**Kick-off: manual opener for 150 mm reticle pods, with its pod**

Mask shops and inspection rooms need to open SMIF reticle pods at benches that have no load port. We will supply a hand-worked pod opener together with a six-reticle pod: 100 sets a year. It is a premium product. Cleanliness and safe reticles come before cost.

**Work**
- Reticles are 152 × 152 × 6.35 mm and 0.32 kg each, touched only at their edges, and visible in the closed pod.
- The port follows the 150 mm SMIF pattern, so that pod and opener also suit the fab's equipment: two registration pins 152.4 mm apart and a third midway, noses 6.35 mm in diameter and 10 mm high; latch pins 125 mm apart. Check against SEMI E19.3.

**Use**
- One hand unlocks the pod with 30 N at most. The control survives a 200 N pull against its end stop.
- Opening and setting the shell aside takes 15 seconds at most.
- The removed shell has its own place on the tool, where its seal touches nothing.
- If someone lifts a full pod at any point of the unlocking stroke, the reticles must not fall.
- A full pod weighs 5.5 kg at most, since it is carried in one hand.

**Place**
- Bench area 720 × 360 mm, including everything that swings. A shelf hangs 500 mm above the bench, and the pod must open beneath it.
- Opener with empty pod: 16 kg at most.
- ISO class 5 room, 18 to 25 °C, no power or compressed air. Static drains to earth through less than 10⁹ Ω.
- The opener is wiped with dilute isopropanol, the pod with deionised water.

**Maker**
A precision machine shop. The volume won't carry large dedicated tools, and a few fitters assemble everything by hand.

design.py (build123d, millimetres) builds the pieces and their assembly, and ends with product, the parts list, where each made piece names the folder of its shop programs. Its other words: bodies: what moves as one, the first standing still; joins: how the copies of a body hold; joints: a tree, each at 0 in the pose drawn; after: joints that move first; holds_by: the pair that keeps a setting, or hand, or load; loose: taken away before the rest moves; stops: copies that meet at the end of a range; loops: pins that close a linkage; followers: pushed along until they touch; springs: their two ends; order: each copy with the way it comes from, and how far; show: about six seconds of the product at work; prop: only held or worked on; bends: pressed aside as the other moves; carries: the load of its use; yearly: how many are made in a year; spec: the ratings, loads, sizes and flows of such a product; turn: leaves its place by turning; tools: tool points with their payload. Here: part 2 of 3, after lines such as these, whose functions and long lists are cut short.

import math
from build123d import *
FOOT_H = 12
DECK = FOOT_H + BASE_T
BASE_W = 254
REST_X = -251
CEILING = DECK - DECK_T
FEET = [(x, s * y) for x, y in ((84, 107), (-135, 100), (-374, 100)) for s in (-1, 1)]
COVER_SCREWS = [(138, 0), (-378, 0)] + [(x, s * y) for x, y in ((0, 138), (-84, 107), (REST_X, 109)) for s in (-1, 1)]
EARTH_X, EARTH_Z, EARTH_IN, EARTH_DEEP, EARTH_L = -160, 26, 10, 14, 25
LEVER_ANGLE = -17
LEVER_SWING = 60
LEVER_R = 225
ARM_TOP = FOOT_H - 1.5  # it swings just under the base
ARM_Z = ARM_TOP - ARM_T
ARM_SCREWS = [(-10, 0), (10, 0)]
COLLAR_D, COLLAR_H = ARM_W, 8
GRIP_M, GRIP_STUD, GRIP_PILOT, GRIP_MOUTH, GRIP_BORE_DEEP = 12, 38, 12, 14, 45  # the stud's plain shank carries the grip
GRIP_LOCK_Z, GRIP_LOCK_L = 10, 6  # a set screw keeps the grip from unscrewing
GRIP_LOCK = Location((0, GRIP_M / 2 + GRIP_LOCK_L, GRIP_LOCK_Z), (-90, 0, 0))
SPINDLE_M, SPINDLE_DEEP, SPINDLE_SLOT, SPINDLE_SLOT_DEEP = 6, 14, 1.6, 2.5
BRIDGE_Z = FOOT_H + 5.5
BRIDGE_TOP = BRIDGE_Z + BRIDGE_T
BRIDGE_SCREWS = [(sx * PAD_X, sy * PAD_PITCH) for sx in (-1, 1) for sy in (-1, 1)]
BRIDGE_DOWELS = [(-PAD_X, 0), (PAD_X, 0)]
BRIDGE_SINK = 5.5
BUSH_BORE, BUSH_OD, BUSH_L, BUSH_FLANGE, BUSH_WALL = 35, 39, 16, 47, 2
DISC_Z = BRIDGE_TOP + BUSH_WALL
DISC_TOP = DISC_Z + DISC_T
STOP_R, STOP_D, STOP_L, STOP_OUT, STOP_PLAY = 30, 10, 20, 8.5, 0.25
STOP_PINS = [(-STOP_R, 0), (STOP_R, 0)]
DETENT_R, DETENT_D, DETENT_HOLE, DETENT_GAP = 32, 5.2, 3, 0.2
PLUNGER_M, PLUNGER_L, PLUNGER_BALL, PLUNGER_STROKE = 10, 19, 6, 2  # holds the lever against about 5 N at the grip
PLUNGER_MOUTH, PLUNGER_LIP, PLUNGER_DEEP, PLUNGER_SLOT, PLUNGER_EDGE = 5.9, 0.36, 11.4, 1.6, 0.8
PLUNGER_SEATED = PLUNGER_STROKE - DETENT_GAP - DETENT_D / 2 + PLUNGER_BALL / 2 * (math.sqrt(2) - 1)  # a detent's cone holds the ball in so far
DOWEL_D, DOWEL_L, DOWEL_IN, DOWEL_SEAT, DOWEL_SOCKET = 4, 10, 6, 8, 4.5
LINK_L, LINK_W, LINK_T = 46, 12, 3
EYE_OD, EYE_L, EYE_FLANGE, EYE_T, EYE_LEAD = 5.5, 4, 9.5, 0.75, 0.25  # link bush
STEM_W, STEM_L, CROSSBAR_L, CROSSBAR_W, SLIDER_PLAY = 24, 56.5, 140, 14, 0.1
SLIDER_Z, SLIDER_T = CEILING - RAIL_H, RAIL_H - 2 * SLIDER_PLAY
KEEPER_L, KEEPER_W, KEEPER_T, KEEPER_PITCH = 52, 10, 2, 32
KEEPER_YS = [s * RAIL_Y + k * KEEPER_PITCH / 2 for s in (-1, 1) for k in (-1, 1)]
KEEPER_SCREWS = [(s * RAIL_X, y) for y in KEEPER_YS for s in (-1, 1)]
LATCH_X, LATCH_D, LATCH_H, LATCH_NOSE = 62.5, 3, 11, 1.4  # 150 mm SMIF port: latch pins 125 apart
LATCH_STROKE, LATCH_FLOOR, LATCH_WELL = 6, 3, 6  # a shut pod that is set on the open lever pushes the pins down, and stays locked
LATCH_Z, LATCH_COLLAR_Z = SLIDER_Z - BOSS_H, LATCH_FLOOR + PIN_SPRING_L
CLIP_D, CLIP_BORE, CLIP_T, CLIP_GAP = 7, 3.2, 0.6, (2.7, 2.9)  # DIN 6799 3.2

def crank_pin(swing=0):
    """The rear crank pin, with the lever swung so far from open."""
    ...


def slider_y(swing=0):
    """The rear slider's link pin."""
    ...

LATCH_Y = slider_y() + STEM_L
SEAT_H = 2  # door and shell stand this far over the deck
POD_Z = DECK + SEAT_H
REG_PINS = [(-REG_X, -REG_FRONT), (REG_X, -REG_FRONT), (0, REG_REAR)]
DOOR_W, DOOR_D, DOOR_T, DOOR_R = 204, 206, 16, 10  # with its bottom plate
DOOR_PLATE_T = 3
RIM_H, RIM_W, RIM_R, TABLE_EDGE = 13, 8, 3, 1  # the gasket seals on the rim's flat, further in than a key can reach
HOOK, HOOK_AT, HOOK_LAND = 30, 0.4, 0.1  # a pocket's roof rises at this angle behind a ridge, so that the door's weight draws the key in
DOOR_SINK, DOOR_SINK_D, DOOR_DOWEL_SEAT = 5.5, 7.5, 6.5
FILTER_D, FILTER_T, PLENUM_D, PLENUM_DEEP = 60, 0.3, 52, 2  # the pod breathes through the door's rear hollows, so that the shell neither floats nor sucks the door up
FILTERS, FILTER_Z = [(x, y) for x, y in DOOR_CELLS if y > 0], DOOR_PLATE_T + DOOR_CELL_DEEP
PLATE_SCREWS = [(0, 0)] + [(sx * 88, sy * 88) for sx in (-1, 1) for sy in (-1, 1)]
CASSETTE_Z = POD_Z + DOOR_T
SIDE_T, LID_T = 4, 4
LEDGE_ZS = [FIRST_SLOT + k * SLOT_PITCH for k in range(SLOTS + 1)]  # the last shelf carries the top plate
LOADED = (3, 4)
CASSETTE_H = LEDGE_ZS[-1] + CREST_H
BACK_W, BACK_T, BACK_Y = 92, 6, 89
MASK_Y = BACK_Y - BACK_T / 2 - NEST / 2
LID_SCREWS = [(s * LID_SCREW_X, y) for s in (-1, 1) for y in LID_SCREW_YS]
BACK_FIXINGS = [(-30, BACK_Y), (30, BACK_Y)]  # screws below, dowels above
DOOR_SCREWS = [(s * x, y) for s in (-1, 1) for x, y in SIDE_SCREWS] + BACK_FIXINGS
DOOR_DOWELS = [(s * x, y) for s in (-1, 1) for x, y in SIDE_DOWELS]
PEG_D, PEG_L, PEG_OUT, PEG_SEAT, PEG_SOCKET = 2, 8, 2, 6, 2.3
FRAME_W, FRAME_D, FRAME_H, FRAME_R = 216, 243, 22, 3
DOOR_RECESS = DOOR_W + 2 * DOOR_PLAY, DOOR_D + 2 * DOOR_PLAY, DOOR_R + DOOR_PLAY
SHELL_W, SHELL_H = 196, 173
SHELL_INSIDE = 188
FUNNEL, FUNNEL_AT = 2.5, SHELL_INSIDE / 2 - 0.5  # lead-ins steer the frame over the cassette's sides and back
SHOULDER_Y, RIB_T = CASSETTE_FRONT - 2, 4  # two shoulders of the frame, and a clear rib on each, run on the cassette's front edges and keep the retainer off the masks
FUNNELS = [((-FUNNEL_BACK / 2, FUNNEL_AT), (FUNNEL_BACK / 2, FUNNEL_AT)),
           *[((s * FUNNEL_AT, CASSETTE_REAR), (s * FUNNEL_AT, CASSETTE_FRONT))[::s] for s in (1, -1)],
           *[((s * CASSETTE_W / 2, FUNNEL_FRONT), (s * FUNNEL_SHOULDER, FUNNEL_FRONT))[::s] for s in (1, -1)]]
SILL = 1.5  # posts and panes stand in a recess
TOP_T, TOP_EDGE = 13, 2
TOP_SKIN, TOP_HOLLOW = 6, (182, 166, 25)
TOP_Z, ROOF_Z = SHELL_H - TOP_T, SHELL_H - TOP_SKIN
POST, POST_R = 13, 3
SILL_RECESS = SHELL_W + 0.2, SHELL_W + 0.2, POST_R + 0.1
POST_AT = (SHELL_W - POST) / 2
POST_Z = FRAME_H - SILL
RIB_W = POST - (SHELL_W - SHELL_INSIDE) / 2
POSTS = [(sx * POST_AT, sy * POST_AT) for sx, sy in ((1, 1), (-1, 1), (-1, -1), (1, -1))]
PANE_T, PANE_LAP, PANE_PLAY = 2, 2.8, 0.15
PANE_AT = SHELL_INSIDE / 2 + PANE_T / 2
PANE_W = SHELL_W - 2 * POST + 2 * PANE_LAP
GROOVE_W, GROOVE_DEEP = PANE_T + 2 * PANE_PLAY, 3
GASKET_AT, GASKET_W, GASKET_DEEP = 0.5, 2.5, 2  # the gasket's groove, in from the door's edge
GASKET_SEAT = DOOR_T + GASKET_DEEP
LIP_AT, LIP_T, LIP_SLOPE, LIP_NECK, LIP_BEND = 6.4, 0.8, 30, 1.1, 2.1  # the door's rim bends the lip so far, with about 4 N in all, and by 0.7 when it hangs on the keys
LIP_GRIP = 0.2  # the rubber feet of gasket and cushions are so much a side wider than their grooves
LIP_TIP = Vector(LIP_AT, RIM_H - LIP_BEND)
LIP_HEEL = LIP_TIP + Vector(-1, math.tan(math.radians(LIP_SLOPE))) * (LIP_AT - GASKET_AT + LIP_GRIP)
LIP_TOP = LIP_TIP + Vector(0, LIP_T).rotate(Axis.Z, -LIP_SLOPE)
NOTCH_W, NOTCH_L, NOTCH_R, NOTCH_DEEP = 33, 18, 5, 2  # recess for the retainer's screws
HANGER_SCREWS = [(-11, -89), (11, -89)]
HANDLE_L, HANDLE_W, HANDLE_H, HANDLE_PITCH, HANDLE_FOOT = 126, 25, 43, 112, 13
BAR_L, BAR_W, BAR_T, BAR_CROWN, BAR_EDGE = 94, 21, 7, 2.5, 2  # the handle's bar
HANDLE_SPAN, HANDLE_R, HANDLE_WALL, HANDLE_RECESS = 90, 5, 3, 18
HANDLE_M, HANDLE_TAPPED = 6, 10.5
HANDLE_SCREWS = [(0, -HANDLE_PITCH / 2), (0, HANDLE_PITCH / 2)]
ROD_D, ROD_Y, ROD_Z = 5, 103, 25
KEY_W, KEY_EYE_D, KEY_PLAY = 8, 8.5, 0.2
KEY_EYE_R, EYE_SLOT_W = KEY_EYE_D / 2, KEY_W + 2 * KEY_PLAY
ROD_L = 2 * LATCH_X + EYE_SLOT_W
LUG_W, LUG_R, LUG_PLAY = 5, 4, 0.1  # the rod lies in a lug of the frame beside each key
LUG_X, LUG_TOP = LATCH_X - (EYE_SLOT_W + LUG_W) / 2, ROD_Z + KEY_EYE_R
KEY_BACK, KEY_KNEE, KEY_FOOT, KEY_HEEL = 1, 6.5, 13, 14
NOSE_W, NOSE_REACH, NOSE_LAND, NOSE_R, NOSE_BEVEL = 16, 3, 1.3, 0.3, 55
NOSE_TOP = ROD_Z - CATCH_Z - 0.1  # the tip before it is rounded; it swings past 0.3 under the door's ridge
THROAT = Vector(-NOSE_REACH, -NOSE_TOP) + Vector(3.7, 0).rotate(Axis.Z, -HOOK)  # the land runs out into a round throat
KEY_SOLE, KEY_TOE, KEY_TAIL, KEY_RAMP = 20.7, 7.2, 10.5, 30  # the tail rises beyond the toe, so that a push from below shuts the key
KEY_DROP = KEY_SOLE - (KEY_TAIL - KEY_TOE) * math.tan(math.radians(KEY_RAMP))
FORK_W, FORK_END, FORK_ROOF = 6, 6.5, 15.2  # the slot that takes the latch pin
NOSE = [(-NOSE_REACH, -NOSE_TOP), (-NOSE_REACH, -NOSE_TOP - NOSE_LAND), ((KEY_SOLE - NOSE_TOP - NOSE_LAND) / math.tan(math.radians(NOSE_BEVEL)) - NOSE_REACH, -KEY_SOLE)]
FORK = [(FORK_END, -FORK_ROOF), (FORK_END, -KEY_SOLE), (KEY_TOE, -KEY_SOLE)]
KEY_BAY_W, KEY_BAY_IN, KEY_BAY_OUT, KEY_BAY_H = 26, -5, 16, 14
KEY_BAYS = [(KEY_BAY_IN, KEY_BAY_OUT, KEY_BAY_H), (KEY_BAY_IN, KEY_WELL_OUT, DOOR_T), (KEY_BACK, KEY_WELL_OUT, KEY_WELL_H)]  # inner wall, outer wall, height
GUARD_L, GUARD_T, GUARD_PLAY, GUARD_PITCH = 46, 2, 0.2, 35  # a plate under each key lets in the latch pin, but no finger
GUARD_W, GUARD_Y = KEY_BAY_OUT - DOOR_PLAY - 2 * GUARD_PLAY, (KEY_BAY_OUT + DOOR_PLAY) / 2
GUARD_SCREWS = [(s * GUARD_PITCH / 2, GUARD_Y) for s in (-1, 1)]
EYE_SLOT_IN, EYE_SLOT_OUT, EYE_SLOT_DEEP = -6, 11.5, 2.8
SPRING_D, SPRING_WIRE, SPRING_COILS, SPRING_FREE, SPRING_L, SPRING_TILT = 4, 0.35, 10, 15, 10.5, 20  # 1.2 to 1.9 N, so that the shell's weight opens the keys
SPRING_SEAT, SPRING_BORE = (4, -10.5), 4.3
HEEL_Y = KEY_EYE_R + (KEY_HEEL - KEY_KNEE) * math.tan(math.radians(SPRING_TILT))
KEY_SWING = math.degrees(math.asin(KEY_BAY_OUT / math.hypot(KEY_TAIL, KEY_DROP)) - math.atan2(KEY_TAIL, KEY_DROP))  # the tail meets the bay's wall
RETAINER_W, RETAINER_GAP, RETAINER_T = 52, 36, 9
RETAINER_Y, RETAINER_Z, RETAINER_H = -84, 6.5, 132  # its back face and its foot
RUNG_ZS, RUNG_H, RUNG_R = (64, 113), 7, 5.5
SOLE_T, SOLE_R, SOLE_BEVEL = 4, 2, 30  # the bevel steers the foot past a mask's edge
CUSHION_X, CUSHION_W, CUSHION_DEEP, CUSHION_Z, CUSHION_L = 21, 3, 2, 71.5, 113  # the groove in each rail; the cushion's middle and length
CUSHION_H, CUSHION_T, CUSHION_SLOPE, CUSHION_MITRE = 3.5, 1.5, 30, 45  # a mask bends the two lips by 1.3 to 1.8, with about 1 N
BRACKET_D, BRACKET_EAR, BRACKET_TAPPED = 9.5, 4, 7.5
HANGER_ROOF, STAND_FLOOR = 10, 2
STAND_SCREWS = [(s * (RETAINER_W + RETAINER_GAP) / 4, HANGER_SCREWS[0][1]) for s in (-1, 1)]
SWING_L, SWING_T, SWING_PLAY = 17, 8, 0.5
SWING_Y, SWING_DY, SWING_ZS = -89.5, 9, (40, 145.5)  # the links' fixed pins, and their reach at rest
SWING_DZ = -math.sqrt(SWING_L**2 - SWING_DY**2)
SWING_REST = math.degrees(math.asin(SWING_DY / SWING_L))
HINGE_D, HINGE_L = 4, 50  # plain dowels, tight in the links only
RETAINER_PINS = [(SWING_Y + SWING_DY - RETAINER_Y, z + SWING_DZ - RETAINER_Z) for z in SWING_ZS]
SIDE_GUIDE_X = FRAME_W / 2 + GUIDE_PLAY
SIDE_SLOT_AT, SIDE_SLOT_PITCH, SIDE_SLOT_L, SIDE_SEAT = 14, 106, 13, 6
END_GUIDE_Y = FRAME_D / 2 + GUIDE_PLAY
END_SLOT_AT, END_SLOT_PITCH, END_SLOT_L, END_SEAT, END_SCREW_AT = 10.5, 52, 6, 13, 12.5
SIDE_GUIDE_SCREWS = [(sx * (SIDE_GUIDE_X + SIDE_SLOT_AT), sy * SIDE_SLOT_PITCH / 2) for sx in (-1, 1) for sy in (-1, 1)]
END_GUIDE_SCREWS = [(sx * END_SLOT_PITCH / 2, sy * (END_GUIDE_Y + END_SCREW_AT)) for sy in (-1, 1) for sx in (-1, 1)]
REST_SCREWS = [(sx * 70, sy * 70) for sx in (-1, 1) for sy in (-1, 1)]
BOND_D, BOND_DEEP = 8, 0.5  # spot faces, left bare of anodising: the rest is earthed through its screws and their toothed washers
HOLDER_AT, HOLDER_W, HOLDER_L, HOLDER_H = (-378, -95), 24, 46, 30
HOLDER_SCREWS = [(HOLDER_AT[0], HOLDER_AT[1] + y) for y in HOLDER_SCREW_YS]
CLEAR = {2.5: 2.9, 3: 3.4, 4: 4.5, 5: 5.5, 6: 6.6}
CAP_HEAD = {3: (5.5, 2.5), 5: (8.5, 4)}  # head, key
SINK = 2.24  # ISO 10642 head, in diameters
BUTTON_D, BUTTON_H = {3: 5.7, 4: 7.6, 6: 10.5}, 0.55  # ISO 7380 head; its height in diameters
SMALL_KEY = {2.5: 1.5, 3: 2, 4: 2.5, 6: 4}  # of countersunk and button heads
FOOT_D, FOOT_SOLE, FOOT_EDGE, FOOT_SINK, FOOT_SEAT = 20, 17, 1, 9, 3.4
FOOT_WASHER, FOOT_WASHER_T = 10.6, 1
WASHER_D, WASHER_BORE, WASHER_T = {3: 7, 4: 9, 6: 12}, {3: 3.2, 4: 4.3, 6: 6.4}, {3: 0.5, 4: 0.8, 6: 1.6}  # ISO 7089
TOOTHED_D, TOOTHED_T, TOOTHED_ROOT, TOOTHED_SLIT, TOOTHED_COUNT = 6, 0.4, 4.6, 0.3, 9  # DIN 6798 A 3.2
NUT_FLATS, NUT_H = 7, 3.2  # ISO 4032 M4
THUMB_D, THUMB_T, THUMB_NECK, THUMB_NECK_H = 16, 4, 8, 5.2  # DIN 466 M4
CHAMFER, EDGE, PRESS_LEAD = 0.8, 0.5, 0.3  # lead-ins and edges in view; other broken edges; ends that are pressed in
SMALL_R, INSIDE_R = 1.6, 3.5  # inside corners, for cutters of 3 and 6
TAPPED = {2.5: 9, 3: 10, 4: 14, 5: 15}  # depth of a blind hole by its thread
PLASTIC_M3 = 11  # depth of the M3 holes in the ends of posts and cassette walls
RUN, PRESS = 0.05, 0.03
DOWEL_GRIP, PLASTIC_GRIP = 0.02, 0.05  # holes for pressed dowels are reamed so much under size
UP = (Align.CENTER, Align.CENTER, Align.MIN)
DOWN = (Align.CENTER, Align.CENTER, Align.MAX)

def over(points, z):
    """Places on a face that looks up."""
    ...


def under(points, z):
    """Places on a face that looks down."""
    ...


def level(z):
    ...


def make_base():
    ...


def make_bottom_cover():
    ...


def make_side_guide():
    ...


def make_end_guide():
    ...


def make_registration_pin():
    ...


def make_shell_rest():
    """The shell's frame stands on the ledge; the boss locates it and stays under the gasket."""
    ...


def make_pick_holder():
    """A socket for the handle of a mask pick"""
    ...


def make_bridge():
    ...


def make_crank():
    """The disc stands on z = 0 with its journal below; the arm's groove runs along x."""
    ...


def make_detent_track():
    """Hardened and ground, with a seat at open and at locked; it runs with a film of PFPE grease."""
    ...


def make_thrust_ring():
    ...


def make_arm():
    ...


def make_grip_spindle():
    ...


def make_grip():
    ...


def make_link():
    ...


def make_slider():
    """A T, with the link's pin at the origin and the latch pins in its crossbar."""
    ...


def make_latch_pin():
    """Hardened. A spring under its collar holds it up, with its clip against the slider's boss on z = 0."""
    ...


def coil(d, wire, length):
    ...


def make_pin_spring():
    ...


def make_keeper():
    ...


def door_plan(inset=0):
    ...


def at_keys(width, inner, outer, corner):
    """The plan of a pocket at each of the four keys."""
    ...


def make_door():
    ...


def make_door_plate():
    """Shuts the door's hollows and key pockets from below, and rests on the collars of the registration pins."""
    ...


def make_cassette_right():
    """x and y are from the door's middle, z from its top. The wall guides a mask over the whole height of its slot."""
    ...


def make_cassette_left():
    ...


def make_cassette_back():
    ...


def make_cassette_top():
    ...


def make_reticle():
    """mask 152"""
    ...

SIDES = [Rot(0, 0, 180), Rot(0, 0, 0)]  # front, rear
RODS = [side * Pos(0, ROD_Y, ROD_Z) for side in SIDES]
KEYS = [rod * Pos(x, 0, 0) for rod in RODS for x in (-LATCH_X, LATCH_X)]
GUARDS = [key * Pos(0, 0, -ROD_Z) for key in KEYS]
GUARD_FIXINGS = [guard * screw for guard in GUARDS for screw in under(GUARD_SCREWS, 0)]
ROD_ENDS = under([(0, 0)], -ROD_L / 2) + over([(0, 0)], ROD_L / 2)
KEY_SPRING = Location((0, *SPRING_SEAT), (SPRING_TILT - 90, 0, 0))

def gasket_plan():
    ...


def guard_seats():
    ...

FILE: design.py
def make_shell_frame():
    with BuildPart() as frame:
        with BuildSketch():
            RectangleRounded(FRAME_W, FRAME_D, FRAME_R)
        extrude(amount=FRAME_H)
        chamfer(frame.edges().group_by(Axis.Z)[0] + frame.edges().group_by(Axis.Z)[-1], EDGE)
        with BuildSketch():  # takes the door
            RectangleRounded(*DOOR_RECESS)
        extrude(amount=DOOR_T, mode=Mode.SUBTRACT)
        extrude(gasket_plan(), GASKET_SEAT, mode=Mode.SUBTRACT)
        with BuildSketch() as opening:  # passes the cassette, and leaves a corner for each post; the front ones run on as shoulders
            with Locations((0, SHOULDER_Y)):
                RectangleRounded(SHELL_INSIDE, SHELL_W / 2 - POST - SHOULDER_Y, SMALL_R, align=(Align.CENTER, Align.MIN))
            Rectangle(SHELL_W - 2 * POST, SHELL_INSIDE)
            with Locations((0, RETAINER_Y)):  # a tongue for the retainer's stand
                Rectangle(RETAINER_W, POST, align=(Align.CENTER, Align.MAX), mode=Mode.SUBTRACT)
            fillet([v for v in opening.vertices() if abs(v.Y) > POST_AT], INSIDE_R)
        extrude(amount=FRAME_H, mode=Mode.SUBTRACT)
        for start, end in FUNNELS:  # lead-ins
            with BuildSketch(level(DOOR_T)):
                SlotCenterPoint((Vector(start) + Vector(end)) / 2, end, SHELL_INSIDE + 2 * (FUNNEL - FUNNEL_AT))
            extrude(amount=FUNNEL, taper=45, mode=Mode.SUBTRACT)
        with BuildSketch(level(POST_Z)):
            RectangleRounded(*SILL_RECESS)
        extrude(amount=SILL, mode=Mode.SUBTRACT)
        for inner, outer, height in KEY_BAYS:  # bays for nose and tail, and wells whose inner wall stops the keys
            extrude(at_keys(KEY_BAY_W, inner, outer, INSIDE_R), height, mode=Mode.SUBTRACT)
        extrude(guard_seats(), GUARD_T, mode=Mode.SUBTRACT)
        with Locations((0, 0, GUARD_T)), Locations(*GUARD_FIXINGS):
            Hole(2.5 / 2, TAPPED[2.5])  # M2.5
        with BuildSketch(level(FRAME_H)):
            add(at_keys(EYE_SLOT_W, EYE_SLOT_IN, EYE_SLOT_OUT, SMALL_R))
        extrude(amount=-EYE_SLOT_DEEP, mode=Mode.SUBTRACT)
        with Locations(*[key * KEY_SPRING for key in KEYS]):
            Cylinder(SPRING_BORE / 2, SPRING_L, align=UP, mode=Mode.SUBTRACT)
        with BuildSketch(level(FRAME_H)), GridLocations(2 * LUG_X, 2 * ROD_Y, 2, 2):  # lugs for the rods
            Rectangle(LUG_W, KEY_EYE_D)
        extrude(amount=LUG_TOP - FRAME_H)
        fillet(frame.edges().group_by(Axis.Z)[-1].filter_by(Axis.X), LUG_R)
        with Locations(*RODS):
            Cylinder((ROD_D + LUG_PLAY) / 2, ROD_L, rotation=(0, 90, 0), mode=Mode.SUBTRACT)
        with Locations(*under(POSTS + STAND_SCREWS, DOOR_T)):
            CounterSinkHole(CLEAR[3] / 2, 3 * SINK / 2, counter_sink_angle=90)
    return frame.part


def make_gasket():
    """A moulded lip seal, drawn free. Its foot is pushed into the frame's groove, and pulls out for washing or renewal."""
    outer, inner = LIP_HEEL.X, GASKET_AT + GASKET_W + LIP_GRIP
    root = LIP_TOP + Vector(-1, math.tan(math.radians(LIP_SLOPE))) * (LIP_TOP.X - outer - LIP_NECK)
    edge = door_plan().wire()
    with BuildPart() as gasket:
        with BuildSketch(Plane(edge @ 0, x_dir=(edge % 0).rotate(Axis.Z, 90), z_dir=edge % 0)):  # inward from the door's edge, and up
            Polygon(LIP_HEEL, LIP_TIP, LIP_TOP, root, (inner, DOOR_T), (inner, GASKET_SEAT), (outer, GASKET_SEAT), align=None)
        sweep(path=edge)
    return gasket.part


def make_post():
    """Its outer corner points to +x +y."""
    height, groove = TOP_Z - POST_Z, PANE_AT - POST_AT
    with BuildPart() as post:
        with BuildSketch() as section:
            Rectangle(POST, POST)
            fillet(section.vertices().group_by(Axis.X)[-1].sort_by(Axis.Y)[-1], POST_R)
            with Locations((-POST / 2, groove)):
                Rectangle(2 * GROOVE_DEEP, GROOVE_W, mode=Mode.SUBTRACT)
            with Locations((groove, -POST / 2)):
                Rectangle(GROOVE_W, 2 * GROOVE_DEEP, mode=Mode.SUBTRACT)
        extrude(amount=height)
        with Locations((0, 0, 0), (0, 0, height)):
            Hole(3 / 2, PLASTIC_M3)
    return post.part


def make_pane():
    with BuildPart() as pane:
        Box(PANE_W, TOP_Z - POST_Z + PANE_LAP, PANE_T, align=(Align.CENTER, Align.MIN, Align.MIN))
    return pane.part


def make_guide_rib():
    with BuildPart() as rib:
        Box(RIB_W, RIB_T, TOP_Z - POST_Z, align=(Align.CENTER, Align.MAX, Align.MIN))
    return rib.part


def make_shell_top():
    with BuildPart() as top:
        with BuildSketch():
            RectangleRounded(SHELL_W, SHELL_W, POST_R)
        extrude(amount=TOP_T)
        fillet(top.edges().group_by(Axis.Z)[-1], TOP_EDGE)
        with BuildSketch():
            RectangleRounded(*TOP_HOLLOW)
        extrude(amount=TOP_T - TOP_SKIN, mode=Mode.SUBTRACT)
        with BuildSketch(), PolarLocations(PANE_AT, 4):
            SlotCenterToCenter(PANE_W, GROOVE_W, rotation=90)
        extrude(amount=GROOVE_DEEP, mode=Mode.SUBTRACT)
        with BuildSketch(level(TOP_T)), Locations((0, -SHELL_W / 2)):
            RectangleRounded(NOTCH_W, 2 * NOTCH_L, NOTCH_R)
        extrude(amount=-NOTCH_DEEP, mode=Mode.SUBTRACT)
        with Locations(*over(POSTS, TOP_T), *over(HANGER_SCREWS, TOP_T - NOTCH_DEEP)):
            CounterSinkHole(CLEAR[3] / 2, 3 * SINK / 2, counter_sink_angle=90)
        with Locations(*over(HANDLE_SCREWS, TOP_T)):
            Hole(CLEAR[HANDLE_M] / 2)
    return top.part


def fork_plan():
    """The slot in a key's foot, open towards the nose."""
    with BuildSketch() as plan, Locations((0, FORK_END)):
        RectangleRounded(FORK_W, FORK_END + 2 * NOSE_REACH, SMALL_R, align=(Align.CENTER, Align.MAX))
    return plan.sketch


def make_key():
    """Hangs on the rod, along x. Its nose points to -y and is undercut, so that the door's weight draws it home. The latch pin pushes the end of its fork to +y.
    As the shell comes down, the door's round edge swings the nose out by its bevel, and the fork takes the pin wherever the lever stands.
    In a shut pod nothing swings it: a pin that stands at open meets the rising tail, and gives way."""
    heel, throat = (HEEL_Y, -KEY_HEEL), THROAT + Vector(0, SMALL_R).rotate(Axis.Z, -HOOK)
    with BuildPart() as key:
        with BuildSketch(Plane.YZ) as side:
            Circle(KEY_EYE_R)
            Polygon((KEY_BACK, 0), (KEY_BACK, throat.Y), THROAT, *NOSE, (KEY_TOE, -KEY_SOLE),
                    (KEY_TAIL, -KEY_DROP), (KEY_TAIL, -NOSE_TOP), heel, (KEY_EYE_R, -KEY_KNEE), (KEY_EYE_R, 0), align=None)
            fillet([side.vertices().sort_by_distance(corner)[0] for corner in ((KEY_BACK, -KEY_EYE_R), heel)], SMALL_R)
            fillet(side.vertices().sort_by_distance(NOSE[0])[0], NOSE_R)
            with Locations(throat):
                Circle(SMALL_R, mode=Mode.SUBTRACT)
            Circle(ROD_D / 2 + RUN, mode=Mode.SUBTRACT)
        extrude(amount=NOSE_W / 2, both=True)
        with BuildSketch(level(-KEY_FOOT)), GridLocations(2 * KEY_W, 0, 2, 1):  # shank and eye are narrower than the foot
            Rectangle(KEY_W, 2 * KEY_BAY_OUT)
        extrude(amount=KEY_FOOT + KEY_EYE_R, mode=Mode.SUBTRACT)
        extrude(level(-KEY_SOLE) * fork_plan(), KEY_SOLE - FORK_ROOF, mode=Mode.SUBTRACT)
        with Locations(KEY_SPRING):
            Cylinder(SPRING_BORE / 2, SPRING_L, align=UP, mode=Mode.SUBTRACT)
    return key.part


def make_key_spring():
    return coil(SPRING_D, SPRING_WIRE, SPRING_L)


def make_key_guard():
    """Lies flush in the frame's underside, with the rod over y = 0."""
    with BuildPart() as guard:
        with BuildSketch() as plan:
            with Locations((0, GUARD_Y)):
                RectangleRounded(GUARD_L, GUARD_W, INSIDE_R)
            SlotCenterPoint((0, 0), (0, LATCH_Y - ROD_Y), FORK_W, mode=Mode.SUBTRACT)
            fillet(plan.vertices().sort_by_distance((0, 0))[:2], SMALL_R)
        extrude(amount=GUARD_T)
        with Locations(*under(GUARD_SCREWS, 0)):
            CounterSinkHole(CLEAR[2.5] / 2, 2.5 * SINK / 2, counter_sink_angle=90)
    return guard.part


def make_key_rod():
    """The head of a screw in each end keeps the keys on, and the rod in its lugs."""
    with BuildPart() as rod:
        Cylinder(ROD_D / 2, ROD_L)
        chamfer(rod.edges().filter_by(GeomType.CIRCLE), EDGE / 2)
        with Locations(*ROD_ENDS):
            Hole(3 / 2, TAPPED[3])  # M3
    return rod.part


def make_retainer():
    """A ladder with its back on y = 0, and a link in the fork at each end. The door lifts its feet, and the links carry its cushions in against the masks."""
    bevel = (RETAINER_T - SOLE_T) / math.tan(math.radians(SOLE_BEVEL))
    low, high = RUNG_ZS
    with BuildPart() as retainer:
        with BuildSketch(Plane.YZ) as side:
            Polygon((0, 0), (SOLE_T, 0), (RETAINER_T, bevel), (RETAINER_T, RETAINER_H), (0, RETAINER_H), align=None)
            fillet(side.vertices().sort_by_distance((0, 0))[0], SOLE_R)
            with Locations(*RETAINER_PINS):
                Circle(HINGE_D / 2 + RUN, mode=Mode.SUBTRACT)
        extrude(amount=RETAINER_W / 2, both=True)
        with BuildSketch(Plane.XZ):
            with Locations((0, low + RUNG_H)):
                RectangleRounded(RETAINER_GAP, high - low - RUNG_H, RUNG_R, align=(Align.CENTER, Align.MIN))
            with Locations((0, low)):
                RectangleRounded(RETAINER_GAP, RETAINER_H, RUNG_R, align=(Align.CENTER, Align.MAX))
            with Locations((0, high + RUNG_H)):
                RectangleRounded(RETAINER_GAP, RETAINER_H, SMALL_R, align=(Align.CENTER, Align.MIN))
        extrude(amount=-RETAINER_T, mode=Mode.SUBTRACT)
        with BuildSketch(Plane.XZ.offset(-RETAINER_T)), Locations((0, CUSHION_Z)), GridLocations(2 * CUSHION_X, 0, 2, 1):
            SlotOverall(CUSHION_L + 2 * CUSHION_DEEP, CUSHION_W, rotation=90)
        extrude(amount=CUSHION_DEEP, mode=Mode.SUBTRACT)
    return retainer.part


def cushion_section():
    """A foot under y = 0, and a lip that leans to +x."""
    half, slope = CUSHION_W / 2 + LIP_GRIP, math.radians(CUSHION_SLOPE)
    tip = CUSHION_H / math.tan(slope) - half
    return [(-half, 0), (-half, -CUSHION_DEEP), (half, -CUSHION_DEEP), (half, 0), (CUSHION_T / math.sin(slope) - half, 0),
            (tip + CUSHION_T * math.sin(slope), CUSHION_H - CUSHION_T * math.cos(slope)), (tip, CUSHION_H)]


def make_cushion():
    """An extruded rubber lip with mitred ends, drawn free. It presses each mask against the cassette's back"""
    with BuildPart() as cushion:
        with BuildSketch():
            Polygon(*cushion_section(), align=None)
        extrude(amount=CUSHION_L, both=True)
        for end in (-1, 1):
            split(bisect_by=Plane((0, 0, end * CUSHION_L / 2), z_dir=(0, math.tan(math.radians(CUSHION_MITRE)), end)), keep=Keep.BOTTOM)
    return cushion.part


def clevis(pin, floor, screws):
    """Stands on z = 0 and carries a link's pin; the retainer falls back against its face on y = 0."""
    with BuildPart() as bracket:
        Box(RETAINER_W, BRACKET_D, pin + BRACKET_EAR, align=(Align.CENTER, Align.MAX, Align.MIN))
        with BuildSketch(Plane.XZ), Locations((0, floor)):
            RectangleRounded(RETAINER_GAP, 2 * pin, SMALL_R, align=(Align.CENTER, Align.MIN))
        extrude(amount=BRACKET_D, mode=Mode.SUBTRACT)
        with Locations((0, SWING_Y - RETAINER_Y, pin)):
            Cylinder(HINGE_D / 2 + RUN, RETAINER_W, rotation=(0, 90, 0), mode=Mode.SUBTRACT)
        with Locations((0, -RETAINER_Y)), Locations(*screws):
            Hole(3 / 2, BRACKET_TAPPED)  # M3
    return bracket.part


def make_retainer_bracket():
    """Hangs under the shell's top; its screw holes are blind, so that no air passes."""
    return clevis(TOP_Z - SWING_ZS[1], HANGER_ROOF, HANGER_SCREWS)


def make_retainer_stand():
    """Stands on the frame's tongue."""
    return clevis(SWING_ZS[0] - POST_Z, STAND_FLOOR, STAND_SCREWS)


def make_retainer_link():
    with BuildPart() as link:
        with BuildSketch(Plane.YZ):
            SlotCenterPoint((0, -SWING_L / 2), (0, 0), SWING_T)
            with Locations((0, 0), (0, -SWING_L)):
                Circle((HINGE_D - PLASTIC_GRIP) / 2, mode=Mode.SUBTRACT)
        extrude(amount=RETAINER_GAP / 2 - SWING_PLAY, both=True)
    return link.part


# ================================================================ Bought parts

def make_handle():
    """A moulded bridge handle along y, with a crowned bar, and a recess and a tapped insert in each leg."""
    eaves = HANDLE_H - BAR_CROWN
    with BuildPart() as handle:
        with BuildSketch(Plane.XZ) as end:
            with BuildLine():
                Polyline((-BAR_W / 2, eaves), (-HANDLE_W / 2, 0), (HANDLE_W / 2, 0), (BAR_W / 2, eaves))
                ThreePointArc((BAR_W / 2, eaves), (0, HANDLE_H), (-BAR_W / 2, eaves))
            make_face()
            fillet(end.vertices().group_by(Axis.Y)[-1], BAR_EDGE)
        extrude(amount=HANDLE_L, both=True)
        with BuildSketch(Plane.YZ):
            with BuildLine():
                backs = [TangentArc((s * HANDLE_L / 2, 0), (s * BAR_L / 2, HANDLE_H + BAR_CROWN), tangent=(0, 1)) for s in (-1, 1)]
                for t in (0, 1):
                    Line(backs[0] @ t, backs[1] @ t)
            make_face()
        extrude(amount=HANDLE_W, both=True, mode=Mode.INTERSECT)
        fillet([e for e in handle.edges() if abs(e.center().Y) > HANDLE_SPAN / 2 and e.center().Z > HANDLE_FOOT], BAR_EDGE / 2)
        with BuildSketch(Plane.YZ):
            RectangleRounded(HANDLE_SPAN, 2 * (HANDLE_H - BAR_T), HANDLE_R)
        extrude(amount=HANDLE_W, both=True, mode=Mode.SUBTRACT)
        fillet([e for e in handle.edges(Select.NEW) if e.center().Z > HANDLE_FOOT], BAR_EDGE)
        with BuildSketch(level(HANDLE_FOOT)), GridLocations(0, HANDLE_L, 1, 2):
            RectangleRounded(HANDLE_RECESS, HANDLE_L - HANDLE_SPAN - 2 * HANDLE_WALL, HANDLE_R)
        extrude(amount=HANDLE_H, mode=Mode.SUBTRACT)
        with Locations(*under(HANDLE_SCREWS, 0)):
            Hole(HANDLE_M / 2, HANDLE_TAPPED)
    return handle.part


def make_pivot_bush():
    """Sold oversize for a bore of H7, and drawn as pressed in"""
    with BuildPart() as bush:
        Cylinder(BUSH_OD / 2, BUSH_L - BUSH_WALL, align=DOWN)
        chamfer(bush.edges().group_by(Axis.Z)[0], PRESS_LEAD)
        Cylinder(BUSH_FLANGE / 2, BUSH_WALL, align=UP)
        Hole(BUSH_BORE / 2)
        fillet(bush.edges().group_by(Axis.Z)[-1].sort_by(SortBy.RADIUS)[0], 0.9 * BUSH_WALL)
    return bush.part


def make_link_bush():
    """Sold oversize for a bore of H7, and drawn as pressed in"""
    with BuildPart() as bush:
        Cylinder(EYE_OD / 2, EYE_L - EYE_T, align=DOWN)
        chamfer(bush.edges().group_by(Axis.Z)[0], EYE_LEAD)
        Cylinder(EYE_FLANGE / 2, EYE_T, align=UP)
        Hole((DOWEL_D + RUN) / 2)  # E10 when pressed in
    return bush.part


def make_plunger_body():
    with BuildPart() as body:
        Cylinder(PLUNGER_M / 2, PLUNGER_L, align=DOWN)
        chamfer(body.edges().filter_by(GeomType.CIRCLE), PLUNGER_EDGE)
        Hole(PLUNGER_MOUTH / 2, PLUNGER_LIP)  # rolled in, keeps the ball
        with Locations((0, 0, -PLUNGER_LIP)):
            Cylinder(PLUNGER_BALL / 2 + RUN, PLUNGER_DEEP, align=DOWN, mode=Mode.SUBTRACT)
        with Locations((0, 0, -PLUNGER_L)):
            Box(PLUNGER_M, PLUNGER_SLOT, PLUNGER_SLOT, align=UP, mode=Mode.SUBTRACT)
    return body.part


def make_plunger_ball():
    with BuildPart() as ball:
        with Locations((0, 0, PLUNGER_STROKE - PLUNGER_BALL / 2)):
            Sphere(PLUNGER_BALL / 2)
    return ball.part


def make_filter():
    with BuildPart() as membrane:
        Cylinder(FILTER_D / 2, FILTER_T, align=DOWN)
    return membrane.part


def make_foot():
    with BuildPart() as foot:
        Cone(FOOT_SOLE / 2, FOOT_D / 2, FOOT_H, align=DOWN)
        fillet(foot.edges().group_by(Axis.Z)[0], FOOT_EDGE)
        with Locations(*under([(0, 0)], -FOOT_H)):
            CounterBoreHole(WASHER_BORE[4] / 2, FOOT_SINK / 2, FOOT_H - FOOT_SEAT)
        with Locations((0, 0, -FOOT_SEAT)):
            Cylinder(FOOT_WASHER / 2, FOOT_WASHER_T, align=UP, mode=Mode.SUBTRACT)  # the washer, moulded in
    return foot.part


def make_foot_washer():
    with BuildPart() as washer:
        with Locations((0, 0, -FOOT_SEAT)):
            Cylinder(FOOT_WASHER / 2, FOOT_WASHER_T, align=UP)
        Hole(WASHER_BORE[4] / 2)
    return washer.part


def cap_screw(d, length):
    head, key = CAP_HEAD[d]
    with BuildPart() as screw:
        Cylinder(d / 2, length, align=DOWN)
        Cylinder(head / 2, d, align=UP)
        chamfer(screw.edges().group_by(Axis.Z)[0] + screw.edges().group_by(Axis.Z)[-1], 0.1 * d)
        with BuildSketch(level(d)):
            RegularPolygon(key / 2, 6, major_radius=False)
        extrude(amount=-0.55 * d, mode=Mode.SUBTRACT)
    return screw.part


def sunk_screw(d, length):
    with BuildPart() as screw:
        Cylinder(d / 2, length, align=DOWN)
        chamfer(screw.edges().group_by(Axis.Z)[0], 0.1 * d)
        Cone(d / 2, d * SINK / 2, d * (SINK - 1) / 2, align=DOWN)
        with BuildSketch():
            RegularPolygon(SMALL_KEY[d] / 2, 6, major_radius=False)
        extrude(amount=-0.44 * d, mode=Mode.SUBTRACT)
    return screw.part


def button_screw(d, length):
    rim, crown = (BUTTON_D[d] / 2, 0.08 * d), (0.39 * d, d * BUTTON_H)
    with BuildPart() as screw:
        with BuildSketch(Plane.XZ):
            with BuildLine():
                Polyline(crown, (0, d * BUTTON_H), (0, 0), (BUTTON_D[d] / 2, 0), rim)
                RadiusArc(crown, rim, d)
            make_face()
        revolve(axis=Axis.Z)
        Cylinder(d / 2, length, align=DOWN)
        chamfer(screw.edges().group_by(Axis.Z)[0], 0.1 * d)
        with BuildSketch(level(d * BUTTON_H)):
            RegularPolygon(SMALL_KEY[d] / 2, 6, major_radius=False)
        extrude(amount=-d / 3, mode=Mode.SUBTRACT)
    return screw.part


def dowel(d, length):
    with BuildPart() as pin:
        Cylinder(d / 2, length, align=UP)
        chamfer(pin.edges().filter_by(GeomType.CIRCLE), 0.1 * d)
    return pin.part


def grooved_pin(d, length, start, end):
    """Three grooves run between these shares of its length. The ridges that they raise are not drawn"""
    with BuildPart() as pin:
        add(dowel(d, length))
        with BuildSketch(level(start * length)), PolarLocations(d / 2, 3):
            RegularPolygon(0.1 * d, 3, rotation=180)
        extrude(amount=(end - start) * length, mode=Mode.SUBTRACT)
    return pin.part


def set_screw(d, length):
    with BuildPart() as screw:
        Cylinder(d / 2, length, align=DOWN)
        chamfer(screw.edges().group_by(Axis.Z)[0], 0.12 * d)
        with BuildSketch():
            RegularPolygon(d / 4, 6, major_radius=False)
        extrude(amount=-2 * d / 3, mode=Mode.SUBTRACT)
    return screw.part


def make_earth_stud():
    with BuildPart() as stud:
        Cylinder(4 / 2, EARTH_L, align=DOWN)
        chamfer(stud.edges().group_by(Axis.Z)[0], EDGE)
    return stud.part


def make_earth_nut():
    with BuildPart() as nut:
        with BuildSketch():
            RegularPolygon(NUT_FLATS / 2, 6, major_radius=False)
        extrude(amount=NUT_H)
        Hole(4 / 2)
    return nut.part


def plain_washer(d):
    with BuildPart() as washer:
        Cylinder(WASHER_D[d] / 2, WASHER_T[d], align=UP)
        Hole(WASHER_BORE[d] / 2)
    return washer.part


def make_toothed_washer():
    """Drawn as pressed flat"""
    with BuildPart() as washer:
        with BuildSketch():
            Circle(TOOTHED_D / 2)
            with PolarLocations(TOOTHED_D / 2, TOOTHED_COUNT):
                Rectangle(TOOTHED_D - TOOTHED_ROOT, TOOTHED_SLIT, mode=Mode.SUBTRACT)
        extrude(amount=TOOTHED_T)
        Hole(WASHER_BORE[3] / 2)
    return washer.part


def make_pin_clip():
    """Open to +x. The reliefs between its three lugs are not drawn"""
    throat, mouth = (gap / 2 for gap in CLIP_GAP)
    with BuildPart() as clip:
        with BuildSketch():
            Circle(CLIP_D / 2)
            Polygon((0, -throat), (CLIP_D / 2, -mouth), (CLIP_D / 2, mouth), (0, throat), align=None, mode=Mode.SUBTRACT)
        extrude(amount=CLIP_T)
        Hole(CLIP_BORE / 2)
    return clip.part


def make_earth_thumb_nut():
    with BuildPart() as nut:
        Cylinder(THUMB_NECK / 2, THUMB_NECK_H, align=UP)
        with Locations((0, 0, THUMB_NECK_H)):
            Cylinder(THUMB_D / 2, THUMB_T, align=UP)
        Hole(4 / 2)
    return nut.part


# ================================================================ Places

LEVER = Rot(0, 0, LEVER_ANGLE)
SHELL = Pos(REST_X, 0, POD_Z)
QUARTERS = [Rot(0, 0, 90 * k) for k in range(4)]
SLIDERS = [side * Pos(0, slider_y(), 0) for side in SIDES]
LATCHES = [slider * Pos(x, STEM_L, LATCH_Z) for slider in SLIDERS for x in (-LATCH_X, LATCH_X)]
CRANK_PINS = [side * Pos(*crank_pin()) for side in SIDES]
LINKS = [pin * Pos(0, 0, DISC_TOP + EYE_T) * Rot(0, 0, math.degrees(math.acos(-crank_pin()[0] / LINK_L))) for pin in CRANK_PINS]
PLUNGER = Pos(0, DETENT_R, DISC_Z - DETENT_GAP)
EARTH = Location((EARTH_X, BASE_W / 2, EARTH_Z), (-90, 0, 0))
HANGERS = [SHELL * Pos(0, SWING_Y, z) for z in SWING_ZS]
KNUCKLES = [hanger * Pos(0, SWING_DY, SWING_DZ) for hanger in HANGERS]
ALONG_X, UPSIDE_DOWN = Rot(0, 90, 0), Rot(0, 180, 0)
RETAINER = SHELL * Pos(0, RETAINER_Y, RETAINER_Z)
CUSHIONS = [RETAINER * Pos(0, RETAINER_T, CUSHION_Z) * turn * Pos(CUSHION_X, 0, 0) for turn in (UPSIDE_DOWN, Rot(0, 0, 0))]

if __name__ == "__main__":
    side_guide, end_guide, registration_pin = make_side_guide(), make_end_guide(), make_registration_pin()
    foot, foot_washer = make_foot(), make_foot_washer()
    washer_3, washer_4, washer_6 = (plain_washer(d) for d in (3, 4, 6))
    link, link_bush, slider, latch_pin, keeper = make_link(), make_link_bush(), make_slider(), make_latch_pin(), make_keeper()
    reticle, post, pane, retainer_link, cushion = make_reticle(), make_post(), make_pane(), make_retainer_link(), make_cushion()
    key, key_spring, key_rod, key_guard = make_key(), make_key_spring(), make_key_rod(), make_key_guard()
    pin_spring, pin_clip, toothed_washer, guide_rib, breather = make_pin_spring(), make_pin_clip(), make_toothed_washer(), make_guide_rib(), make_filter()
    cap_3x8, cap_3x12, cap_3x16, cap_5x20 = (cap_screw(*size) for size in ((3, 8), (3, 12), (3, 16), (5, 20)))
    button_3x8, button_3x20, button_4x16, button_6x16 = (button_screw(*size) for size in ((3, 8), (3, 20), (4, 16), (6, 16)))
    sunk_3x10, sunk_3x12, sunk_3x16, sunk_3x20 = (sunk_screw(3, length) for length in (10, 12, 16, 20))
    sunk_25x8, sunk_25x10, sunk_4x16 = sunk_screw(2.5, 8), sunk_screw(2.5, 10), sunk_screw(4, 16)
    dowel_pin, stop_pin, peg = dowel(DOWEL_D, DOWEL_L), dowel(STOP_D, STOP_L), dowel(PEG_D, PEG_L)
    slider_pin, hinge_pin = grooved_pin(DOWEL_D, DOWEL_L, 0, 1 / 2), dowel(HINGE_D, HINGE_L)

    assembly = Compound(children=[
        Pos(0, 0, FOOT_H) * make_base(),  # Base-1
        Pos(0, 0, FOOT_H) * make_bottom_cover(),  # Bottom cover-1
        *[place * sunk_3x10 for place in under(COVER_SCREWS, FOOT_H)],  # Cover screw
        *[place * foot for place in over(FEET, FOOT_H)],  # Foot
        *[place * foot_washer for place in over(FEET, FOOT_H)],  # Foot washer
        *[place * button_4x16 for place in under(FEET, FOOT_H - FOOT_SEAT)],  # Foot screw
        EARTH * Pos(0, 0, EARTH_L - EARTH_IN) * make_earth_stud(),  # Earth stud-1
        EARTH * make_earth_nut(),  # Earth nut-1
        *[EARTH * Pos(0, 0, NUT_H + k * WASHER_T[4]) * washer_4 for k in range(2)],  # Earth washer
        EARTH * Pos(0, 0, NUT_H + 2 * WASHER_T[4]) * make_earth_thumb_nut(),  # Earth thumb nut-1
        *[side * Pos(SIDE_GUIDE_X, 0, DECK) * side_guide for side in SIDES],  # Side guide

        *[place * cap_3x12 for place in over(SIDE_GUIDE_SCREWS, DECK + SIDE_SEAT)],  # Side guide screw
        *[side * Location((0, END_GUIDE_Y, DECK), 90) * end_guide for side in SIDES],  # End guide
        *[place * button_3x20 for place in over(END_GUIDE_SCREWS, DECK + END_SEAT)],  # End guide screw
        *[place * registration_pin for place in over(REG_PINS, DECK)],  # Registration pin
        Pos(REST_X, 0, DECK) * make_shell_rest(),  # Shell rest-1
        *[Pos(REST_X, 0, 0) * place * toothed_washer for place in under(REST_SCREWS, CEILING + BOND_DEEP)],  # Toothed washer
        *[Pos(REST_X, 0, 0) * place * cap_3x12 for place in under(REST_SCREWS, CEILING + BOND_DEEP - TOOTHED_T)],  # Rest screw
        Pos(*HOLDER_AT, DECK) * make_pick_holder(),  # Pick holder-1
        *[place * cap_3x12 for place in over(HOLDER_SCREWS, DECK + SIDE_SEAT)],  # Holder screw

        Pos(0, 0, BRIDGE_Z) * make_bridge(),  # Bridge-1
        *[place * cap_5x20 for place in under(BRIDGE_SCREWS, BRIDGE_Z + BRIDGE_SINK)],  # Bridge screw
        *[place * dowel_pin for place in under(BRIDGE_DOWELS, BRIDGE_TOP + DOWEL_IN)],  # Bridge dowel
        Pos(0, 0, BRIDGE_TOP) * make_pivot_bush(),  # Pivot bush-1
        *[place * stop_pin for place in under(STOP_PINS, BRIDGE_TOP + STOP_OUT)],  # Stop pin
        PLUNGER * make_plunger_body(),  # Plunger body-1
        PLUNGER * Pos(0, 0, -PLUNGER_SEATED) * make_plunger_ball(),  # Plunger ball-1
        LEVER * Pos(0, 0, DISC_Z) * make_crank(),  # Crank-1
        LEVER * Pos(0, 0, DISC_Z) * make_detent_track(),  # Detent track-1
        Pos(0, 0, ARM_TOP) * make_thrust_ring(),  # Thrust ring-1
        LEVER * Pos(0, 0, ARM_Z) * make_arm(),  # Arm-1
        *[LEVER * place * sunk_4x16 for place in under(ARM_SCREWS, ARM_Z)],  # Arm screw
        LEVER * Pos(LEVER_R, 0, ARM_TOP) * make_grip_spindle(),  # Grip spindle-1
        LEVER * under([(LEVER_R, 0)], ARM_Z)[0] * sunk_screw(6, 16),  # Grip screw-1
        LEVER * Pos(LEVER_R, 0, ARM_TOP + COLLAR_H) * make_grip(),  # Grip-1
        LEVER * Pos(LEVER_R, 0, ARM_TOP + COLLAR_H) * GRIP_LOCK * set_screw(3, GRIP_LOCK_L),  # Grip set screw-1
        *[place * Pos(0, 0, DISC_TOP - DOWEL_IN) * dowel_pin for place in CRANK_PINS],  # Crank pin
        *[place * link for place in LINKS],  # Link
        *[place * eye * link_bush for place in LINKS for eye in under([(0, 0), (LINK_L, 0)], 0)],  # Link bush
        *[place * Pos(0, 0, SLIDER_Z) * slider for place in SLIDERS],  # Slider
        *[place * Pos(0, 0, DISC_TOP - DOWEL_IN) * slider_pin for place in SLIDERS],  # Slider pin
        *[place * latch_pin for place in LATCHES],  # Latch pin
        *[place * Pos(0, 0, LATCH_FLOOR) * pin_spring for place in LATCHES],  # Pin spring
        *[place * Pos(0, 0, -CLIP_T) * pin_clip for place in LATCHES],  # Pin clip
        *[Pos(0, y, SLIDER_Z - KEEPER_T) * keeper for y in KEEPER_YS],  # Keeper
        *[place * cap_3x8 for place in under(KEEPER_SCREWS, SLIDER_Z - KEEPER_T)],  # Keeper screw

        Pos(0, 0, POD_Z) * make_door(),  # Door-1
        Pos(0, 0, POD_Z) * make_door_plate(),  # Door plate-1
        *[place * sunk_3x10 for place in under(PLATE_SCREWS, POD_Z)],  # Door plate screw
        *[place * dowel_pin for place in over(DOOR_DOWELS, CASSETTE_Z - DOWEL_IN)],  # Door dowel
        Pos(0, 0, CASSETTE_Z) * make_cassette_left(),  # Cassette left-1
        Pos(0, 0, CASSETTE_Z) * make_cassette_right(),  # Cassette right-1
        Pos(0, BACK_Y, CASSETTE_Z) * make_cassette_back(),  # Cassette back-1
        Pos(0, 0, CASSETTE_Z + CASSETTE_H) * make_cassette_top(),  # Cassette top-1
        *[place * washer_3 for place in under(DOOR_SCREWS, POD_Z + DOOR_PLATE_T + DOOR_SINK)],  # Door washer
        *[place * cap_3x16 for place in under(DOOR_SCREWS, POD_Z + DOOR_PLATE_T + DOOR_SINK - WASHER_T[3])],  # Door screw
        *[place * breather for place in over(FILTERS, POD_Z + FILTER_Z)],  # Filter
        *[place * peg for place in under(BACK_FIXINGS, CASSETTE_Z + CASSETTE_H + PEG_OUT)],  # Cassette dowel
        *[place * sunk_25x10 for place in over(LID_SCREWS, CASSETTE_Z + CASSETTE_H + LID_T)],  # Cassette screw
        *[Pos(0, MASK_Y, CASSETTE_Z + LEDGE_ZS[k]) * reticle for k in LOADED],  # Reticle

        SHELL * make_shell_frame(),  # Shell frame-1
        SHELL * make_gasket(),  # Gasket-1
        *[SHELL * turn * Pos(POST_AT, POST_AT, POST_Z) * post for turn in QUARTERS],  # Post
        *[SHELL * place * sunk_3x12 for place in under(POSTS, DOOR_T)],  # Post screw
        *[SHELL * turn * Location((0, PANE_AT + PANE_T / 2, POST_Z), (90, 0, 0)) * pane for turn in QUARTERS],  # Pane
        *[SHELL * Pos(s * (SHELL_INSIDE - RIB_W) / 2, SHOULDER_Y, POST_Z) * guide_rib for s in (-1, 1)],  # Guide rib
        SHELL * Pos(0, 0, TOP_Z) * make_shell_top(),  # Shell top-1
        *[SHELL * place * sunk_3x20 for place in over(POSTS, SHELL_H)],  # Top screw
        SHELL * Pos(0, 0, SHELL_H) * make_handle(),  # Handle-1
        *[SHELL * place * washer_6 for place in under(HANDLE_SCREWS, ROOF_Z)],  # Handle washer
        *[SHELL * place * button_6x16 for place in under(HANDLE_SCREWS, ROOF_Z - WASHER_T[HANDLE_M])],  # Handle screw
        *[SHELL * place * key for place in KEYS],  # Key
        *[SHELL * place * KEY_SPRING * key_spring for place in KEYS],  # Key spring
        *[SHELL * place * ALONG_X * key_rod for place in RODS],  # Key rod
        *[SHELL * place * ALONG_X * end * button_3x8 for place in RODS for end in ROD_ENDS],  # Rod screw
        *[SHELL * place * key_guard for place in GUARDS],  # Key guard
        *[SHELL * place * sunk_25x8 for place in GUARD_FIXINGS],  # Guard screw
        SHELL * Pos(0, RETAINER_Y, TOP_Z) * UPSIDE_DOWN * make_retainer_bracket(),  # Retainer bracket-1
        *[SHELL * place * sunk_3x16 for place in over(HANGER_SCREWS, SHELL_H - NOTCH_DEEP)],  # Bracket screw
        SHELL * Pos(0, RETAINER_Y, POST_Z) * make_retainer_stand(),  # Retainer stand-1
        *[SHELL * place * sunk_3x10 for place in under(STAND_SCREWS, DOOR_T)],  # Stand screw
        *[place * Rot(SWING_REST, 0, 0) * retainer_link for place in HANGERS],  # Retainer link
        *[place * ALONG_X * Pos(0, 0, -HINGE_L / 2) * hinge_pin for place in HANGERS + KNUCKLES],  # Retainer pin
        RETAINER * make_retainer(),  # Retainer-1
        *[place * cushion for place in CUSHIONS],  # Cushion
    ])


# ================================================================ Product

def copies(name, count):
    return [f"{name}-{k + 1}" for k in range(count)]


def point(place):
    return [round(v, 4) for v in place.position]


def made(material, finish, *names):
    return {name: {"folder": name.lower().replace(" ", "_"), "material": material, "finish": finish} for name in names}


def stainless(standard):
    return {"bought": standard, "material": "stainless steel 304", "finish": "stainless steel"}


def thread(male, d, pitch, start, end, at=(0, 0)):
    return {"male": male, "d": d, "pitch": pitch, "from": [*at, start], "to": [*at, end]}


def put(names, way=None, travel=30):
    step = {"put": [names] if isinstance(names, str) else names}
    return {**step, "from": way, "travel": travel} if way else step


def swung_past(y, z, radius, faces):
    """The least angle at which these faces of a key clear an upright with a round top, whose centre lies so far from the rod."""
    points = [Vector(a) + (Vector(b) - Vector(a)) * k / 12 for a, b in zip(faces, faces[1:]) for k in range(13)]
    for tenths in range(round(10 * KEY_SWING), 0, -1):
        cos, sin = math.cos(math.radians(tenths / 10)), math.sin(math.radians(tenths / 10))
        if any(math.hypot(p.X * cos - p.Y * sin - y, max(0, p.X * sin + p.Y * cos - z)) < radius + 2 * RUN for p in points):
            return (tenths + 1) / 10
    return 0


def on_station(lift=0, swing=0):
    """The shell so far over its seat: its keys lie on the door's edge by their noses or on the latch pins by their forks, and its retainer stands on the door."""
    floor = -ROD_Z - lift
    by_pin = swung_past(slider_y(swing) + STEM_L - ROD_Y, floor + LATCH_H - SEAT_H - LATCH_D / 2, LATCH_D / 2, FORK)
    by_door = swung_past(-RIM_R, floor + RIM_H - RIM_R, RIM_R, NOSE) if lift else 0
    link = math.acos((lift - RETAINER_RISE - SWING_DZ) / SWING_L)
    return {"lever": swing, "shell.slide": lift, "retainer": round(math.degrees(link) - SWING_REST, 1), **{f"key {n}": max(by_pin, by_door) for n in range(1, 5)}}


ABOVE, BELOW, FRONT, REAR, RIGHT, LEFT = [0, 0, 1], [0, 0, -1], [0, -1, 0], [0, 1, 0], [1, 0, 0], [-1, 0, 0]
ENDS = (("front", 1, FRONT), ("rear", 2, REAR))
SHELL_LIFT, MASK_OUT = 175, 160
CARRY = 0.1
CARRY_R = -REST_X / 2 / math.tan(math.radians(CARRY / 2))
RETAINER_RISE = DOOR_T - RETAINER_Z
LIFTS = [0, 1.5, 2, 2.4, 2.7, 3, 3.5, 4.2, 5, 6, 6.5, 7, 7.5, 8.5]
SWINGS = range(0, LEVER_SWING + 1, 10)
KEY_IN = KEY_EYE_R + KEY_BACK + 0.1  # a key goes up its well this far outward of its place
PLUNGER_UNIT = "ball plunger M10 x 19, slot, steel, 20 to 40 N"
FOOT_UNIT = "rubber foot 20 x 12, screw hole M4, 9 kg"

# Nothing is powered. Static charge drains from the door, and from a shell that is shut on it, through the registration pins into the base;
# from a parked shell through the rest, its screws and their toothed washers into bare spot faces of the base; and it leaves the base by the earth stud.
product = {
    "name": "Manual SMIF pod opener with a six-reticle 150 mm pod",
    "yearly": 100,
    "pieces": {
        **made("aluminium 6061-T6", "black anodised", "Bridge", "Crank", "Side guide", "End guide"),
        **made("aluminium 7075-T6", "black anodised", "Arm"),
        "Base": {"folder": "base", "material": "aluminium 6061-T6", "finish": "gloss black anodised",
                 "threads": [{"male": False, "d": 4, "pitch": 0.7, "from": [EARTH_X, BASE_W / 2, EARTH_Z - FOOT_H], "to": [EARTH_X, BASE_W / 2 - EARTH_IN - 2, EARTH_Z - FOOT_H]}]},
        **made("aluminium 5052-H32", "black anodised", "Bottom cover"),
        **made("acetal (POM)", "black plastic", "Pick holder", "Slider", "Thrust ring", "Key"),
        **made("PP ESD", "black plastic", "Shell rest", "Retainer", "Retainer link"),
        **made("stainless steel 303", "stainless steel", "Registration pin"),
        **made("stainless steel 420", "stainless steel", "Latch pin"),
        **made("stainless steel 303", "blackened steel", "Key rod"),
        **made("stainless steel 304", "stainless steel", "Link", "Keeper", "Key spring", "Pin spring", "Key guard"),
        **made("stainless steel 440C", "stainless steel", "Detent track"),
        **made("PC ESD", "black plastic", "Door", "Door plate", "Cassette left", "Cassette right", "Cassette back", "Cassette top", "Shell frame", "Post", "Shell top",
               "Retainer bracket", "Retainer stand"),
        **made("PC ESD", "clear", "Pane", "Guide rib"),
        # The FKM is a carbon-filled, dissipative grade of 60 Shore A, post-cured against outgassing
        **made("rubber FKM", "black rubber", "Gasket", "Cushion"),
        "Grip spindle": {"folder": "grip_spindle", "material": "stainless steel 303", "finish": "blackened steel",
                         "threads": [thread(True, GRIP_M, 1.75, COLLAR_H + GRIP_PILOT, COLLAR_H + GRIP_STUD), thread(False, SPINDLE_M, 1, 0, SPINDLE_DEEP - 2)]},
        "Grip": {"folder": "grip", "material": "acetal (POM)", "finish": "black plastic", "threads": [thread(False, GRIP_M, 1.75, GRIP_MOUTH, GRIP_BORE_DEEP - 3.5)]},
        "Reticle": {"bought": "reticle, mask 152 x 152 x 6.35", "material": "quartz glass", "finish": "clear", "grams": 323, "prop": True},
        "Filter": {"bought": "breather filter, ePTFE air-filter medium HEPA H13, 130 Pa at 5.3 cm/s, disc 60 with adhesive rim", "material": "PTFE on polyester fleece", "finish": "white plastic", "grams": 0.4},
